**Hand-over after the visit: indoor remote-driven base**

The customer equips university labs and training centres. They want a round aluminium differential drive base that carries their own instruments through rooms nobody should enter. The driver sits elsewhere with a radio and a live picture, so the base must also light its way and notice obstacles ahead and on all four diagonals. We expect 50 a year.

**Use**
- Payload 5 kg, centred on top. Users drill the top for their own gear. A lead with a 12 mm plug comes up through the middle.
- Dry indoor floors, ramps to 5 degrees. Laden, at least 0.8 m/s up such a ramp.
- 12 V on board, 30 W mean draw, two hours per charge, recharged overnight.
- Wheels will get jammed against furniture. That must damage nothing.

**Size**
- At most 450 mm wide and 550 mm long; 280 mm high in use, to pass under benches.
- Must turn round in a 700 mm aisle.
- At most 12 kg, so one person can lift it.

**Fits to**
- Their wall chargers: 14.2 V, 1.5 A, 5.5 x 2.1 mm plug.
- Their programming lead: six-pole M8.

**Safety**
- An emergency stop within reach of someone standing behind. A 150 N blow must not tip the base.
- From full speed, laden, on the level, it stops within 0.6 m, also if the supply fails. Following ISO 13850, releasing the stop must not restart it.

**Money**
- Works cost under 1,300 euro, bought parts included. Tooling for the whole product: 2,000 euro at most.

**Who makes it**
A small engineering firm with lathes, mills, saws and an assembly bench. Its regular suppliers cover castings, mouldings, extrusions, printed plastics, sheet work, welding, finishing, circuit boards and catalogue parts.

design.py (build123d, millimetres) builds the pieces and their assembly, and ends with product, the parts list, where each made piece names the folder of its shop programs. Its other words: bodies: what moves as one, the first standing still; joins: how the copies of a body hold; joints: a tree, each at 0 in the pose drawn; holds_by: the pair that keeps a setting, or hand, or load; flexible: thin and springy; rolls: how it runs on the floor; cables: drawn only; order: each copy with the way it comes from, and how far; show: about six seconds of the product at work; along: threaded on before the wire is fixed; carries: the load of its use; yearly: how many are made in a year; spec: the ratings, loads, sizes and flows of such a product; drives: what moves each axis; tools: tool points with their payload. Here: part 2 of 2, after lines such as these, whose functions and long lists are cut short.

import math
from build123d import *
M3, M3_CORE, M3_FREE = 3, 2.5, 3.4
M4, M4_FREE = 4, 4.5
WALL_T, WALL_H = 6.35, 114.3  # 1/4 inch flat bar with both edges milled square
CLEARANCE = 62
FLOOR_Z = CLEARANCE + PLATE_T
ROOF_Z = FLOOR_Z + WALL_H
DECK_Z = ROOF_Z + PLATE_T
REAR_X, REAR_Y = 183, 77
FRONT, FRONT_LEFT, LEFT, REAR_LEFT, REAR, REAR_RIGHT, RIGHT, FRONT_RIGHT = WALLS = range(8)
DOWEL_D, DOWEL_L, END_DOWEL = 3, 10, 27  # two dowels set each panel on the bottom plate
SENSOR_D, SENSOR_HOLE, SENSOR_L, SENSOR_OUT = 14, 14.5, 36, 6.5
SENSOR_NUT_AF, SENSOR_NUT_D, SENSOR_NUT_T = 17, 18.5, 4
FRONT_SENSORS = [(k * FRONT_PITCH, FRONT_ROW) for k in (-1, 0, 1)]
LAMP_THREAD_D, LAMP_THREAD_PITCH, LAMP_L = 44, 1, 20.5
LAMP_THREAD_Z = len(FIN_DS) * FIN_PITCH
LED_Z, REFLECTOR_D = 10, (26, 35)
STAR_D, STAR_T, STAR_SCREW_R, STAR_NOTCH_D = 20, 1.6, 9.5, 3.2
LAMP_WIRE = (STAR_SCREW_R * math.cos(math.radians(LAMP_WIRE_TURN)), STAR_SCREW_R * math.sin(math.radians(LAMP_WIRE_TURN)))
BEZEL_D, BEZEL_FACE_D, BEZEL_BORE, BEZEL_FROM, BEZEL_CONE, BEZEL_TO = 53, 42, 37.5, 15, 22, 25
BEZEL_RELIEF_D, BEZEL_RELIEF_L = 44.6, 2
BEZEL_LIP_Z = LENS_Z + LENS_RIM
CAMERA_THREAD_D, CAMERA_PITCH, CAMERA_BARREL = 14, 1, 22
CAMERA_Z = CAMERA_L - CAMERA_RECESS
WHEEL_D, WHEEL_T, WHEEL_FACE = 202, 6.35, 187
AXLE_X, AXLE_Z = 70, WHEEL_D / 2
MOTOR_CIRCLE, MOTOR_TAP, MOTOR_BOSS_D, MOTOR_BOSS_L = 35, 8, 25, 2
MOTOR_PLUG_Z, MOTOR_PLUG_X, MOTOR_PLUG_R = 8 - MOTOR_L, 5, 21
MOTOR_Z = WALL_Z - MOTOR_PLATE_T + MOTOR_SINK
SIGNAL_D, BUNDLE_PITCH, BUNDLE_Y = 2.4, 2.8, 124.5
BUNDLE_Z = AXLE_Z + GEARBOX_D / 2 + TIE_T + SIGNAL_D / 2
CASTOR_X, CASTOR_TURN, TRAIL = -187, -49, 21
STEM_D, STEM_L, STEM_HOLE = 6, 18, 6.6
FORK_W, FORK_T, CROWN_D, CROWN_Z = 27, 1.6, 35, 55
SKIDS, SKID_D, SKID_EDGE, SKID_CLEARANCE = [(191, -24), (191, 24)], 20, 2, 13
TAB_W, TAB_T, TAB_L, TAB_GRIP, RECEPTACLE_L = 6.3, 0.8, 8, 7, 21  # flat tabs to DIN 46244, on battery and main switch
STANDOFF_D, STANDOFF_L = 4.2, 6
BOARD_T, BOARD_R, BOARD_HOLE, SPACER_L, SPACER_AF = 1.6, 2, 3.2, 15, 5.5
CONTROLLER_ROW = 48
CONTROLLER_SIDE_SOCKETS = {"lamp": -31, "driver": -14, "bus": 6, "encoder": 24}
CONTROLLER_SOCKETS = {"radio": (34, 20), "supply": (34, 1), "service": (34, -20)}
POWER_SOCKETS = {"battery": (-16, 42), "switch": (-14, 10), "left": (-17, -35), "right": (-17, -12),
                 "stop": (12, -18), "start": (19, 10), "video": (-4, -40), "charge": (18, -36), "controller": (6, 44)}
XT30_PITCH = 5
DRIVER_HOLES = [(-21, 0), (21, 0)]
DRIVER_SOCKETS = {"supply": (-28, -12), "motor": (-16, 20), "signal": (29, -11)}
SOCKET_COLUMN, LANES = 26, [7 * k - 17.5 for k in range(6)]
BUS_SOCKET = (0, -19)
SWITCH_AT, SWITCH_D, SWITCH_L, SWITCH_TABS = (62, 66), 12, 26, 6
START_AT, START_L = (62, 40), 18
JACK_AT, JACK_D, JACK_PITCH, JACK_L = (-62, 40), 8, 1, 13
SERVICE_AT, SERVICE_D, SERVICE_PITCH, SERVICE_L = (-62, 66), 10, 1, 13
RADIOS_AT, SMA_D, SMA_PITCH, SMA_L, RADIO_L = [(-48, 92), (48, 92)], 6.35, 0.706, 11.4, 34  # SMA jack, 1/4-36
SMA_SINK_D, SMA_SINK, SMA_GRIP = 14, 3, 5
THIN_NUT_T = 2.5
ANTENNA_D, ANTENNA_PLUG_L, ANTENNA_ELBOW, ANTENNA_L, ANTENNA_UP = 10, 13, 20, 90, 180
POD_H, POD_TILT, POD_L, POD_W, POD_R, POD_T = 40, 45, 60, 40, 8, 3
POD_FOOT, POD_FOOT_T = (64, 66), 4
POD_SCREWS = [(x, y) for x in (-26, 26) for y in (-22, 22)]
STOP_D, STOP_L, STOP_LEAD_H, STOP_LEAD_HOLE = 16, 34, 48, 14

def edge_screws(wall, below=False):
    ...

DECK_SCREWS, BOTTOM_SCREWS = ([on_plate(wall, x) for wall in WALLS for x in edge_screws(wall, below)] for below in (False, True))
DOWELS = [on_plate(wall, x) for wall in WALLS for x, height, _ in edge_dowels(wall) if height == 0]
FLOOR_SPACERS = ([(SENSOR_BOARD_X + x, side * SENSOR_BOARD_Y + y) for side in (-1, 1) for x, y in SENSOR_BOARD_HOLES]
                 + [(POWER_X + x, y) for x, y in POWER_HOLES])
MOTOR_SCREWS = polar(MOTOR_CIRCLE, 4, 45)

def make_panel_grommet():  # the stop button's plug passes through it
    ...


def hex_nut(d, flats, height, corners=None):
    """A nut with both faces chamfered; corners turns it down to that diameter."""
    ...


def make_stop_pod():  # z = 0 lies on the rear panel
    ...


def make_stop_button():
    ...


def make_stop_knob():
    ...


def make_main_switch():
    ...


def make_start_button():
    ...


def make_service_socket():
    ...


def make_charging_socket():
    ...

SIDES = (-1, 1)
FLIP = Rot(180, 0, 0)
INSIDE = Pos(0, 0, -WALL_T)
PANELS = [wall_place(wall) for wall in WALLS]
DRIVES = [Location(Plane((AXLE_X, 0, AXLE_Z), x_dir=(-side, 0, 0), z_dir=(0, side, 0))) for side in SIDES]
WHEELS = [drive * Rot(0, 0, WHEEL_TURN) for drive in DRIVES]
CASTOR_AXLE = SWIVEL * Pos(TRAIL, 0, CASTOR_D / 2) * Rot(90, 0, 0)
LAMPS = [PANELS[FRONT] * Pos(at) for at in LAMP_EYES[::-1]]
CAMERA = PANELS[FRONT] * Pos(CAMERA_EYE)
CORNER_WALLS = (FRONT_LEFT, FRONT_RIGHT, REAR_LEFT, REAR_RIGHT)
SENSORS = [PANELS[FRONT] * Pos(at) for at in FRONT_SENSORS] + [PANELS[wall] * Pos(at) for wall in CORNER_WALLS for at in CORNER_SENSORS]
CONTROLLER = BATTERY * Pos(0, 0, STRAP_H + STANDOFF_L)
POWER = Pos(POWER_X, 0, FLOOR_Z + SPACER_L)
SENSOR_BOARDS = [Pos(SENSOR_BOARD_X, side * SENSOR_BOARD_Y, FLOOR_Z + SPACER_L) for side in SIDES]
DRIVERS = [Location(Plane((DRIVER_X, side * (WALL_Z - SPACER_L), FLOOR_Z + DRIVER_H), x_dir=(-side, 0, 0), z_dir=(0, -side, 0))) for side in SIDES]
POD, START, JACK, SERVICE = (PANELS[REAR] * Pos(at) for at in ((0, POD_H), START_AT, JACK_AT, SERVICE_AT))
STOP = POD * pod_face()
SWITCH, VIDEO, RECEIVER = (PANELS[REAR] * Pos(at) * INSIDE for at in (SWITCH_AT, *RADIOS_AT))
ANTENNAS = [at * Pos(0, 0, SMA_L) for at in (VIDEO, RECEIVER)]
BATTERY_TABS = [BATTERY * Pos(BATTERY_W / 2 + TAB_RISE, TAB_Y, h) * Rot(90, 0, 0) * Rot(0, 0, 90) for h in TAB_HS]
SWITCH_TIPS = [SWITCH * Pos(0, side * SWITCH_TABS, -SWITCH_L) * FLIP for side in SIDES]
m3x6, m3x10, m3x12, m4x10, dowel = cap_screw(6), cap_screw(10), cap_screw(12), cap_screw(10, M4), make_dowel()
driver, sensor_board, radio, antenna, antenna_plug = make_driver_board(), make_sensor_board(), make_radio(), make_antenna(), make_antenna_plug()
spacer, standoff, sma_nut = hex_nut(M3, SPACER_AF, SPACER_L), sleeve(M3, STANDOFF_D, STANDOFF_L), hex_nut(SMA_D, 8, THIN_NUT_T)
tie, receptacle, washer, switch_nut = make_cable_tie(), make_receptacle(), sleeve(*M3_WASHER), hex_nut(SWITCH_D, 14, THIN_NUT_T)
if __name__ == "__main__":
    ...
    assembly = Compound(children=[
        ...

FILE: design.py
        *[Pos(x, y, FLOOR_Z) * spacer for x, y in FLOOR_SPACERS],  # Floor spacer
        *[Pos(x, y, CLEARANCE) * FLIP * m3x12 for x, y in FLOOR_SPACERS],  # Floor spacer screw
        *[Pos(x, y, FLOOR_Z + SPACER_L + BOARD_T) * m3x6 for x, y in FLOOR_SPACERS],  # Board screw
        *[at * driver for at in DRIVERS],  # Driver board
        *[at * Pos(x, y, -SPACER_L) * spacer for at in DRIVERS for x, y in DRIVER_HOLES],  # Wall spacer
        *[at * Pos(x, y, -SPACER_L - WALL_T) * FLIP * m3x12 for at in DRIVERS for x, y in DRIVER_HOLES],  # Wall spacer screw
        *[at * Pos(x, y, BOARD_T) * m3x6 for at in DRIVERS for x, y in DRIVER_HOLES],  # Driver screw
        POD * make_stop_pod(),  # Stop pod-1
        *[POD * Pos(x, y, POD_FOOT_T) * m3x10 for x, y in POD_SCREWS],  # Pod screw
        PANELS[REAR] * Pos(0, STOP_LEAD_H) * FLIP * make_panel_grommet(),  # Panel grommet-1
        STOP * make_stop_button(),  # Stop button-1
        STOP * make_stop_knob(),  # Stop knob-1
        STOP * Pos(0, 0, -POD_T) * FLIP * hex_nut(STOP_D, 19, 4),  # Stop button nut-1
        SWITCH * make_main_switch(),  # Main switch-1
        SWITCH * Pos(0, 0, WALL_T) * switch_nut,  # Main switch nut-1
        START * make_start_button(),  # Start button-1
        START * INSIDE * FLIP * switch_nut,  # Start button nut-1
        *[at * receptacle for at in BATTERY_TABS + SWITCH_TIPS],  # Receptacle
        JACK * make_charging_socket(),  # Charging socket-1
        SERVICE * make_service_socket(),  # Service socket-1
        VIDEO * radio,  # Video transmitter-1
        RECEIVER * radio,  # Radio receiver-1
        *[at * Pos(0, 0, WALL_T - SMA_SINK) * sma_nut for at in (VIDEO, RECEIVER)],  # Antenna nut
        *[at * antenna_plug for at in ANTENNAS],  # Antenna plug
        *[at * antenna for at in ANTENNAS],  # Antenna
    ])


# ---- Leads

def point(place, x=0, y=0, z=0):
    return (place * Pos(x, y, z)).position


def socket(board, at, rise=0):
    return point(board, *at, BOARD_T + rise)


def level(p, z):
    return Vector(p.X, p.Y, z)


def lead(d, colour, *corners):
    """A lead along straight runs, with each corner bent to a little over three diameters."""
    corners = [Vector(c) for c in corners]
    ways = [(b - a).normalized() for a, b in zip(corners, corners[1:])]
    through = [(corners[0], ways[0])]
    for corner, before, after in zip(corners[1:], ways, ways[1:]):
        back = 3.4 * d * math.tan(math.radians(before.get_angle(after)) / 2)
        through += [(corner - before * back, before), (corner + after * back, after)]
    through.append((corners[-1], ways[-1]))
    return {"d": d, "finish": colour + " plastic", "through": [["frame", list(p), list(way)] for p, way in through]}


def arch(d, colour, start, end, z):
    """A lead that rises from one socket, runs at height z and drops into another."""
    return lead(d, colour, start, level(start, z), level(end, z), end)


def side_leads(k):
    side, board, driver, drive = SIDES[k], SENSOR_BOARDS[k], DRIVERS[k], DRIVES[k]
    tail = SENSOR_OUT - SENSOR_L
    own = [at for at in SENSORS if side * at.position.Y > 1 or k == 0 and abs(at.position.Y) < 1]
    own.sort(key=lambda at: (at.position.X > 0, round(abs(at.position.Y)), at.position.Z))
    front = [at for at in own if at.position.X < 0]
    leads = []
    for group, column, lanes in ((front, -1, LANES[-len(front):]), (own[len(front):], 1, LANES[-4:])):
        for n, (at, lane) in enumerate(zip(group, lanes)):
            start, out, end = point(at, z=tail), point(at, z=tail - 10), socket(board, (column * SOCKET_COLUMN, side * lane))
            upper = at.position.Z > FLOOR_Z + WALL_H / 2
            if column < 0:
                z = FLOOR_Z + 47 if upper else start.Z + 4 * (abs(start.Y) < 1)
                way = [level(out, z)] * upper + [Vector(end.X - (12 if lane > 5 else 40 if abs(start.Y) > 1 else 66), end.Y, z)]
            else:
                y, z = side * (BUNDLE_Y + (n - 1.5) * BUNDLE_PITCH), BUNDLE_Z
                way = [level(out, z)] * (not upper) + [Vector(AXLE_X + dx, y, z) for dx in (10, -15)]
            leads.append(lead(SIGNAL_D, "black", start, out, *way, level(end, z), end))
    plugs = {name: socket(CONTROLLER, (x, side * CONTROLLER_ROW)) for name, x in CONTROLLER_SIDE_SOCKETS.items()}
    motor, encoder = (point(drive, side * x, MOTOR_PLUG_R, MOTOR_Z + MOTOR_PLUG_Z) for x in (-MOTOR_PLUG_X, MOTOR_PLUG_X))
    leads.append(arch(SIGNAL_D, "grey", socket(board, BUS_SOCKET), plugs["bus"], ROOF_Z - 15))
    leads.append(arch(SIGNAL_D, "grey", encoder, plugs["encoder"], ROOF_Z - 15))
    for d, colour, name, start, z, out in ((3.6, "yellow", "motor", motor, ROOF_Z - 12, 21), (SIGNAL_D, "grey", "signal", plugs["driver"], ROOF_Z - 19, 20),
                                           (4.6, "red", "supply", socket(POWER, POWER_SOCKETS[("left", "right")[k]]), ROOF_Z - 4, 26)):
        end, near = (socket(driver, DRIVER_SOCKETS[name], rise) for rise in (0, out))
        leads.append(lead(d, colour, start, level(start, z), level(near, z), near, end))
    start, out = (point(LAMPS[k], *LAMP_WIRE, z) for z in (LED_Z + STAR_T, -25))
    leads.append(lead(2, "white", start, out, (out.X + 30, out.Y, ROOF_Z - 15), level(plugs["lamp"], ROOF_Z - 15), plugs["lamp"]))
    return leads


def supply_leads():
    plug = {name: socket(POWER, at) for name, at in POWER_SOCKETS.items()}
    leads = []
    barrel = RECEPTACLE_L - TAB_GRIP
    for k, d, colour, tab, z in zip(SIDES, (3, 4), ("black", "red"), BATTERY_TABS, (AXLE_Z + 28, AXLE_Z + 36)):
        start, out, end = point(tab, z=barrel), point(tab, z=barrel + 18), plug["battery"] + Vector(k * XT30_PITCH / 2, 0)
        leads.append(lead(d, colour, start, out, out + Vector(24, 0), (AXLE_X - 15, out.Y, z), level(end, z), end))
    for k, tab in zip(SIDES, SWITCH_TIPS):
        start, end = point(tab, z=barrel), plug["switch"] - Vector(0, k * XT30_PITCH / 2)
        leads.append(lead(3, "red", start, start - Vector(11, 0), (end.X + 4, start.Y - 22, start.Z), level(end, start.Z), end))
    tail = point(STOP, z=-STOP_L)
    z = FLOOR_Z + STOP_LEAD_H
    bend = tail - facing(STOP) * ((tail.Z - z) / facing(STOP).Z)
    leads.append(lead(SIGNAL_D, "yellow", tail, bend, (REAR_X - 20, 0, z), level(plug["stop"], z), plug["stop"]))
    for colour, name, tail in (("green", "start", point(START, z=-START_L)), ("red", "charge", point(JACK, z=-JACK_L))):
        leads.append(lead(SIGNAL_D, colour, tail, tail - Vector(8, 0), level(plug[name], tail.Z), plug[name]))
    tail = point(VIDEO, 8, -3, -RADIO_L)
    leads.append(lead(SIGNAL_D, "red", tail, level(plug["video"], tail.Z), plug["video"]))
    sockets = {name: socket(CONTROLLER, at) for name, at in CONTROLLER_SOCKETS.items()}
    start, end = plug["controller"], sockets["supply"]
    leads.append(lead(3, "red", start, level(start, ROOF_Z - 36), (AXLE_X + 25, end.Y, ROOF_Z - 16), level(end, ROOF_Z - 16), end))
    for name, tail, run in (("radio", point(RECEIVER, z=-RADIO_L), 25), ("service", point(SERVICE, z=-SERVICE_L), 55)):
        end = sockets[name]
        leads.append(lead(SIGNAL_D, "grey", tail, tail - Vector(run, 0), (AXLE_X, end.Y, ROOF_Z - 19), level(end, ROOF_Z - 19), end))
    start, end = point(CAMERA, z=CAMERA_Z - CAMERA_BARREL), point(VIDEO, -4, 3, -RADIO_L)
    leads.append(lead(SIGNAL_D, "black", start, start + Vector(30, 0), (start.X + 65, -28, ROOF_Z - 20), (AXLE_X + 15, -28, ROOF_Z - 20), (AXLE_X + 50, end.Y, end.Z), end))
    return leads


# ---- Order of assembly

def copies(name, count, k=0):
    """The k-th set of so many copies."""
    return [f"{name}-{k * count + n + 1}" for n in range(count)]


def put(names, way=None, travel=30):
    return {"put": names} if way is None else {"put": names, "from": list(way), "travel": travel}


def facing(place):
    return place.z_axis.direction


def panel_steps(panel, wall):
    return [put([panel]), put([f"Deck dowel-{wall + 1}"], (0, 0, 1))]


def sensor_steps(wall, first, count):
    out = facing(PANELS[wall])
    names = lambda name: [f"{name}-{first + n}" for n in range(count)]
    return [put(names("Proximity switch"), -out, 40), put(names("Outer sensor nut"), out, 15), put(names("Inner sensor nut"), -out, 35)]


def side_wall_group(k):
    out, radial = facing(DRIVES[k]), WHEELS[k].x_axis.direction
    one = lambda name: copies(name, 1, k)
    name = ("left", "right")[k]
    return [{"group": name + " drive", "steps": [put(one("Gearmotor") + one("Gearmotor shaft")), put(one("Motor plate"), out, 40), put(copies("Motor screw", 4, k), out)]},
            {"group": name + " side", "steps": [
                *panel_steps(f"{name.title()} wall-1", (LEFT, RIGHT)[k]), put([f"@{name} drive"], -out, 40), put(copies("Motor plate screw", 6, k), out),
                put(copies("Wall spacer", 2, k), -out), put(copies("Wall spacer screw", 2, k), out), put(one("Driver board"), -out), put(copies("Driver screw", 2, k), -out),
                put(one("Key"), radial), put(one("Hub"), out), put(one("Circlip"), out), put(one("Hub set screw"), radial)]},
            {"group": name + " wheel", "steps": [put(one("Wheel disc")), {"put": one("Tyre"), "in_place": "opened"}]}]  # the tyre is stretched over the rim


def assembly_order():
    up, ahead = Vector(0, 0, 1), facing(PANELS[FRONT])
    order = [*side_wall_group(0), *side_wall_group(1)]
    for k in (0, 1):
        order.append({"group": f"lamp {k + 1}", "steps": [put(copies("Lamp body", 1, k)), put(copies("Grommet", 1, k), -ahead), put(copies("LED star", 1, k), ahead),
                                                          put(copies("LED screw", 2, k), ahead), put(copies("Lens", 1, k), ahead), put(copies("Lamp bezel", 1, k), ahead)]})
    order.append({"group": "front", "steps": [*panel_steps("Front panel-1", FRONT), *sensor_steps(FRONT, 1, len(FRONT_SENSORS)), put(["Camera housing-1"], ahead), put(["Camera-1", "Camera glass-1"], ahead),
                                              put(["Camera nut-1"], -ahead), put(["@lamp 1"], ahead), put(["@lamp 2"], ahead), put(copies("Front screw", 6), -ahead)]})
    for k, (wall, panel) in enumerate(zip(CORNER_WALLS, copies("Front corner panel", 2) + copies("Rear corner panel", 2))):
        order.append({"group": f"corner {k + 1}", "steps": [*panel_steps(panel, wall), *sensor_steps(wall, len(FRONT_SENSORS) + 4 * k + 1, 4)]})
    order.append({"group": "stop", "steps": [put(["Stop pod-1"]), put(["Stop button-1", "Stop knob-1"], facing(STOP), 45), put(["Stop button nut-1"], -facing(STOP), 90)]})
    order.append({"group": "rear", "steps": [
        *panel_steps("Rear panel-1", REAR), put(["Start button-1"], -ahead), put(["Start button nut-1"], ahead), put(["Main switch-1"], ahead, 35), put(["Main switch nut-1"], -ahead),
        put(["Charging socket-1", "Service socket-1"], -ahead), put(["Video transmitter-1", "Radio receiver-1"], ahead), put(copies("Antenna nut", 2), -ahead),
        put(copies("Receptacle", 2, 1), ahead), put(["Panel grommet-1"], -ahead), put(["@stop"], -ahead), put(copies("Pod screw", 4), -ahead)]})
    order.append({"group": "strap", "steps": [put(["Battery strap-1"]), put(copies("Standoff", 4), -up), put(["Battery pad-1"], -up, 70)]})
    count = len(FLOOR_SPACERS)
    order += [put(["Bottom plate-1"]), put(copies("Dowel", len(DOWELS)), up), put(["Castor stem-1", "Castor fork-1", "Castor wheel-1"], -up), put(["Castor washer-1"], up), put(["Castor nut-1"], up),
              put(copies("Skid", len(SKIDS)), -up), put(copies("Skid screw", len(SKIDS)), up),
              put(copies("Floor spacer", count), up), put(copies("Floor spacer screw", count), -up), put(["Power board-1", *copies("Sensor board", 2)], up), put(copies("Board screw", count), up),
              put(["Battery-1"], up), put(["@strap"], up, 80), put(copies("Strap screw", 4), up), put(["Controller board-1"], up), put(copies("Controller screw", 4), up)]
    first = 1
    for wall, group in zip(WALLS, ("front", "corner 1", "left side", "corner 3", "rear", "corner 4", "right side", "corner 2")):
        order += [put(["@" + group], up, 130), put([f"Bottom screw-{first + n}" for n in range(len(edge_screws(wall)))], -up)]
        first += len(edge_screws(wall))
    order += [{"put": copies("Cable tie", 2), "in_place": "tied"}]
    order += [put([name], facing(tab), 10) for name, tab in zip(copies("Receptacle", 2), BATTERY_TABS)]
    for k, name in enumerate(("left", "right")):
        order += [put([f"@{name} wheel"], facing(DRIVES[k])), *[put(copies(piece, 3, k), facing(DRIVES[k])) for piece in ("Wheel washer", "Wheel screw")]]
    order += [put(["Deck-1"], up), put(copies("Deck screw", len(DECK_SCREWS)), up)]
    return order + [put([f"Antenna plug-{n}", f"Antenna-{n}"], -ahead) for n in (1, 2)]


# ---- Product

def made(folder, finish="aluminium", material="aluminium 6061-T6", **more):
    return {"folder": folder, "material": material, "finish": finish, **more}


def bought(name, finish, material, grams, *threads):
    return {"bought": name, "finish": finish, "material": material, "grams": grams, **({"threads": list(threads)} if threads else {})}


def thread(male, d, pitch, z0, z1, at=(0, 0)):
    return {"male": male, "d": d, "pitch": pitch, "from": [*at, z0], "to": [*at, z1]}


def panel_nut(name, d, pitch, height, finish="nickel", material="brass", grams=2):
    return bought(name, finish, material, grams, thread(False, d, pitch, 0, height))


def wheel_body(k):
    return [copy for name, count in (("Wheel disc", 1), ("Tyre", 1), ("Wheel washer", 3), ("Wheel screw", 3), ("Hub", 1), ("Key", 1), ("Hub set screw", 1), ("Circlip", 1),
                                     ("Gearmotor shaft", 1)) for copy in copies(name, count, k)]


SCREWS = {"ISO4762 M3x12": ("Deck screw", "Bottom screw", "Wheel screw", "Motor plate screw", "Front screw", "Floor spacer screw", "Wall spacer screw", "Skid screw"),
          "ISO4762 M3x10": ("Pod screw",), "ISO4762 M3x6": ("LED screw", "Strap screw", "Controller screw", "Board screw", "Driver screw"),
          "ISO4762 M4x10": ("Motor screw",), "ISO4026 M4x5": ("Hub set screw",), "ISO7089 M3": ("Wheel washer",)}
GEARMOTOR = ("planetary gear motor 42 mm, 12 V, 51:1, 117 rpm free, rated 1.4 Nm at 2.1 A and 92 rpm, stall 6.7 Nm at 9.2 A, gearbox 3 Nm continuous and 9 Nm momentary, "
             "12 mm shaft with keyseat and circlip groove on two ball bearings, 240 N radial, Hall encoder 17 lines")
RATED_TORQUE, RATED_RPM = 1.4, 92
PEAK_TORQUE = 2.2  # at the 3.2 A to which the driver board holds the motor
SHOCK_TORQUE = 4.4  # a laden tyre slips at this
ANTENNA_UNIT = "right-angle half-wave dipole antenna 90 mm, 2.4 and 5.8 GHz, SMA plug, friction swivel"
PANEL_COPIES = ("Front panel-1", "Front corner panel-1", "Left wall-1", "Rear corner panel-1", "Rear panel-1", "Rear corner panel-2", "Right wall-1", "Front corner panel-2")
CASTOR = "swivel castor 50 mm, rubber wheel, M6 stem, 25 kg"
CAMERA_UNIT = "barrel camera M14x1 with locating lug and plug-in lead, 12 V 1 W, composite video"
STOP_UNIT = "emergency stop button 16 mm, keyed, for panels to 3.7 mm, latching, normally closed, 3 A"
RUN, SWING = 700, 80

product = {
    "name": "Round aluminium differential drive base",
    "yearly": 50,
    "pieces": {
        "Deck": made("deck"), "Bottom plate": made("bottom_plate"), "Front panel": made("front_panel"), "Rear panel": made("rear_panel"),
        "Front corner panel": made("front_corner_panel"), "Rear corner panel": made("rear_corner_panel"), "Left wall": made("left_wall"), "Right wall": made("right_wall"),
        "Wheel disc": made("wheel_disc"), "Hub": made("hub"), "Motor plate": made("motor_plate"), "Stop pod": made("stop_pod", "yellow plastic", "PA12"),
        "Skid": made("skid", "black plastic", "PA12"),
        "Lamp body": made("lamp_body", "polished aluminium", threads=[thread(True, LAMP_THREAD_D, LAMP_THREAD_PITCH, LAMP_THREAD_Z, LAMP_L)]),
        "Lamp bezel": made("lamp_bezel", "polished aluminium", threads=[thread(False, LAMP_THREAD_D, LAMP_THREAD_PITCH, BEZEL_FROM, BEZEL_LIP_Z - BEZEL_RELIEF_L)]),
        "Camera housing": made("camera_housing"),
        "Battery strap": made("battery_strap", material="aluminium 5052-H32"), "Battery pad": made("battery_pad", "black foam", "foam"),
        **{name: made(name.lower().replace(" ", "_"), "green plastic", "FR4") for name in ("Power board", "Driver board", "Controller board", "Sensor board")},
        **{name: {"bought": size, "finish": "blackened steel"} for size, names in SCREWS.items() for name in names},
        **{name: {"bought": f"ISO2338 {DOWEL_D}x{DOWEL_L}"} for name in ("Dowel", "Deck dowel")},
        "Tyre": bought("O-ring tyre, 5 mm cord, NBR 70, stretched from 180 mm bore", "black rubber", "rubber NBR", 14),
        "Key": bought("parallel key DIN 6885 A 4x4x12", "steel", "steel C45", 1.4),
        "Circlip": {**bought("circlip DIN 471 12x1", "blackened steel", "spring steel", 0.5), "flexible": True},
        "Gearmotor": bought(GEARMOTOR, "zinc steel", "steel", 600, *[thread(False, M4, 0.7, 0, -MOTOR_TAP, at) for at in MOTOR_SCREWS]),
        "Gearmotor shaft": bought(GEARMOTOR, "steel", "steel", 40),
        "Castor stem": bought(CASTOR, "zinc steel", "steel", 30, thread(True, STEM_D, 1, CLEARANCE, CLEARANCE + STEM_L)),
        "Castor fork": bought(CASTOR, "zinc steel", "steel", 48), "Castor wheel": bought(CASTOR, "black rubber", "PP with rubber tread", 38),
        "Castor nut": {"bought": "ISO4032 M6", "finish": "zinc steel"}, "Castor washer": {"bought": "ISO7089 M6", "finish": "zinc steel"},
        "Lens": bought("plano-convex lamp lens 40 mm", "clear", "acrylic", 11),
        "LED star": bought("white LED 1 W 350 mA on 20 mm aluminium star", "white paint", "aluminium", 2),
        "Grommet": bought("sleeve grommet for a 4 mm hole, bore 2.2", "black rubber", "silicone", 0.2),
        "Panel grommet": bought("sleeve grommet for a 14 mm hole, bore 10", "black rubber", "silicone", 0.8),
        "Camera": bought(CAMERA_UNIT, "black plastic", "aluminium", 9, thread(True, CAMERA_THREAD_D, CAMERA_PITCH, 0, -10)), "Camera glass": bought(CAMERA_UNIT, "grey glass", "glass", 0.3),
        "Proximity switch": bought("infrared proximity sensor M14x1, 5 V 25 mA, NPN, with lead", "black plastic", "ABS", 12, thread(True, SENSOR_D, 1, SENSOR_OUT, SENSOR_OUT - SENSOR_L + 8)),
        **{name: panel_nut("sensor nut M14x1", SENSOR_D, 1, SENSOR_NUT_T, "black plastic", "PA6", 0.5) for name in ("Outer sensor nut", "Inner sensor nut", "Camera nut")},
        "Battery": bought("sealed lead-acid battery 12 V 7 Ah, AGM, 151 x 65 x 94, tabs 6.3", "dark grey plastic", "ABS", 2150),
        "Receptacle": bought("insulated push-on receptacle 6.3 x 0.8, crimped on its lead", "blue plastic", "brass", 1.2),
        "Cable tie": bought("cable tie 2.5 x 100", "white plastic", "PA6", 0.2),
        "Standoff": {"bought": f"STANDOFF M3x{STANDOFF_L}"},
        **{name: panel_nut("hexagon spacer M3x15, tapped through", M3, 0.5, SPACER_L, "brass", grams=2.5) for name in ("Floor spacer", "Wall spacer")},
        "Stop button": bought(STOP_UNIT, "black plastic", "PA6", 14, thread(True, STOP_D, 1, 0, -14)), "Stop knob": bought(STOP_UNIT, "red plastic", "PA6", 6),
        "Stop button nut": panel_nut("panel nut M16x1", STOP_D, 1, 4),
        "Main switch": bought("toggle switch 12 V 20 A, M12 bush", "nickel", "bakelite", 22, thread(True, SWITCH_D, 0.75, 0, 12)),
        "Start button": bought("push button 12 mm, momentary, normally open, 2 A", "green plastic", "brass", 7, thread(True, SWITCH_D, 0.75, 0, -12)),
        **{name: panel_nut("panel nut M12x0.75", SWITCH_D, 0.75, THIN_NUT_T, grams=1.1) for name in ("Main switch nut", "Start button nut")},
        "Service socket": bought("six-pole M8 panel socket with lead, M10x1 bush", "nickel", "brass", 7, thread(True, SERVICE_D, SERVICE_PITCH, 0, -8)),
        "Charging socket": {"bought": "JACK 5.5x2.1", "finish": "black plastic"},
        "Video transmitter": bought("video transmitter module 5.8 GHz, 12 V 2 W, SMA bulkhead", "black paint", "aluminium", 18, thread(True, SMA_D, SMA_PITCH, 0, SMA_L)),
        "Radio receiver": bought("radio receiver module 2.4 GHz, 5 V 0.3 W, serial, SMA bulkhead", "blue paint", "aluminium", 15, thread(True, SMA_D, SMA_PITCH, 0, SMA_L)),
        "Antenna nut": panel_nut("SMA nut 1/4-36", SMA_D, SMA_PITCH, THIN_NUT_T, "brass", grams=0.5),
        "Antenna plug": bought(ANTENNA_UNIT, "black plastic", "brass", 4, thread(False, SMA_D, SMA_PITCH, -SMA_GRIP, 0)), "Antenna": bought(ANTENNA_UNIT, "black plastic", "ABS", 6),
    },
    # The buttons' knobs and the main switch's lever move inside their units and have no joint here
    "bodies": {"frame": ["Bottom plate-1"], "left wheel": wheel_body(0), "right wheel": wheel_body(1), "castor fork": ["Castor fork-1"], "castor wheel": ["Castor wheel-1"],
               "video antenna": ["Antenna-1"], "radio antenna": ["Antenna-2"]},
    # Screws, set screws, the castor's nut and the panel sockets go in with medium threadlocker, which is not listed as a join
    "joins": [*[[pin, "Bottom plate-1", "press"] for pin in copies("Dowel", len(DOWELS))],
              *[[pin, panel, "press"] for pin, panel in zip(copies("Deck dowel", len(WALLS)), PANEL_COPIES)],
              *[[f"Grommet-{n}", f"Lamp body-{n}", "press"] for n in (1, 2)], ["Panel grommet-1", "Rear panel-1", "press"],
              *[[f"Tyre-{n}", f"Wheel disc-{n}", "press"] for n in (1, 2)],  # held by its stretch and a narrow groove
              *[[standoff, "Battery strap-1", "press"] for standoff in copies("Standoff", 4)],  # self-clinching
              *[[name, on, "press"] for name, on in zip(copies("Receptacle", 4), ["Battery-1"] * 2 + ["Main switch-1"] * 2)],  # pushed on; its rolled springs grip the tab
              ["Battery pad-1", "Battery strap-1", "glue"]],
    "joints": [*[{"name": name, "type": "hinge", "on": "frame", "moves": name, "at": list(point(at, z=MOTOR_Z)), "axis": [0, -1, 0]} for name, at in zip(("left wheel", "right wheel"), DRIVES)],
               {"name": "castor swivel", "type": "hinge", "on": "frame", "moves": "castor fork", "at": [CASTOR_X, 0, CROWN_Z], "axis": [0, 0, 1]},
               {"name": "castor wheel", "type": "hinge", "on": "castor fork", "moves": "castor wheel", "at": list(CASTOR_AXLE.position), "axis": list(facing(CASTOR_AXLE))},
               *[{"name": name, "type": "hinge", "on": "frame", "moves": name, "at": list(point(at, z=ANTENNA_PLUG_L)), "axis": [side, 0, 0], "range": [0, ANTENNA_UP],
                  "holds_by": [f"Antenna plug-{n}", f"Antenna-{n}"]} for n, name, side, at in zip((1, 2), ("video antenna", "radio antenna"), SIDES, ANTENNAS)]],
    # With its payload, up a 5 degree slope at 0.5 m/s2, it asks 1.25 Nm of each wheel. The castor would lift at 3.3 Nm, and at 2.5 Nm with the
    # payload over the axle and 50 mm above the deck; the current limit stays under both while it drives, but not while it brakes, so the controller
    # ramps a stop from reverse to 2 m/s2. The speed is that at rated torque, 0.97 m/s
    "drives": [{"joint": name, "by": [f"Gearmotor-{n}", f"Gearmotor shaft-{n}"], "rated": RATED_TORQUE, "peak": PEAK_TORQUE, "speed": RATED_RPM * 6}
               for n, name in ((1, "left wheel"), (2, "right wheel"))],
    "rolls": {"along": [-1, 0, 0], "wheels": [["left wheel", "Tyre-1"], ["right wheel", "Tyre-2"], ["castor wheel", "Castor wheel-1"]]},
    "tools": [{"on": "Deck-1", "at": [0, 0, DECK_Z], "payload_kg": 5}],
    "carries": [{"on": ["Deck-1"], "newtons": 50}],
    # Rails
    #   12 V, 10 A: battery -> sleeved lead -> fuse on the power board -> main switch, all in 16 AWG.
    #   12 V motor rail, 6.6 A peak: from the main switch -> 18 AWG to each driver board. It stays on the battery, which takes up what the motors give back.
    #   12 V, 2 A: from the main switch through a resettable fuse -> stop circuit, video transmitter, camera and 5 V converter.
    #   12 V run line, 0.1 A: stop button -> holding relay on the power board -> third core to each driver board. Only the start button pulls that
    #     relay in, and only while the controller enables it; releasing the stop button starts nothing.
    #   5 V, 2 A (1.2 A drawn): converter on the power board -> controller board -> sensor boards, encoders, lamps and radio receiver.
    #   Charging, 14.2 V 1.5 A from a wall supply: socket -> diode -> resettable fuse -> battery's fuse, ahead of the main switch.
    # Loads
    #   Each gearmotor: full bridge and relay on its driver board, one 20 AWG pair; its encoder: four cores to the controller.
    #   The board holds the current to 3.2 A either way, and its mean over some seconds to 2.2 A, whatever the controller asks.
    #   Without the run line the bridge is shut off, and the relay lays the motor on a brake resistor, which needs no supply: laden, it stops
    #     within 0.5 m. There is no holding brake: left laden on a 5 degree slope, it creeps at 0.1 to 0.2 m/s.
    #   Each driver board: four cores from the controller. Each sensor board: five-core bus from the controller.
    #   Nineteen proximity switches: three cores each to the sensor board of their side. Lamps: two cores each to the controller's lamp switch.
    #   Camera: supply and video in one lead to the video transmitter. Radio receiver: four cores to the controller.
    #   Stop button and start button: two cores each to the power board. Service socket: six cores to the controller's programming port.
    #   Each antenna is fed by the SMA jack that it screws on to.
    "cables": [*side_leads(0), *side_leads(1), *supply_leads()],
    "order": assembly_order(),
    "show": [{"move": {"video antenna": ANTENNA_UP, "radio antenna": ANTENNA_UP}, "seconds": 0.8},
             {"light": True, "seconds": 0.3},
             {"move": {"roll": SWING, "castor swivel": -CASTOR_TURN}, "seconds": 0.7},
             {"move": {"roll": RUN}, "seconds": 1.7},
             {"move": {"roll": RUN - SWING, "castor swivel": 180 - CASTOR_TURN}, "seconds": 1},
             {"move": {"roll": 0}, "seconds": 1.7}],
    "spec": {"grams": 10500,
             "size": [452, None, WHEEL_D], "volts": 12, "watts": 30, "run_hours": 2,
             "loads": [{"joint": name, "newton_metres": SHOCK_TORQUE} for name in ("left wheel", "right wheel")]
                      + [{"on": "Stop knob-1", "newtons": 150, "way": list(-facing(STOP)), "at": list(point(STOP, z=20))}]},
}
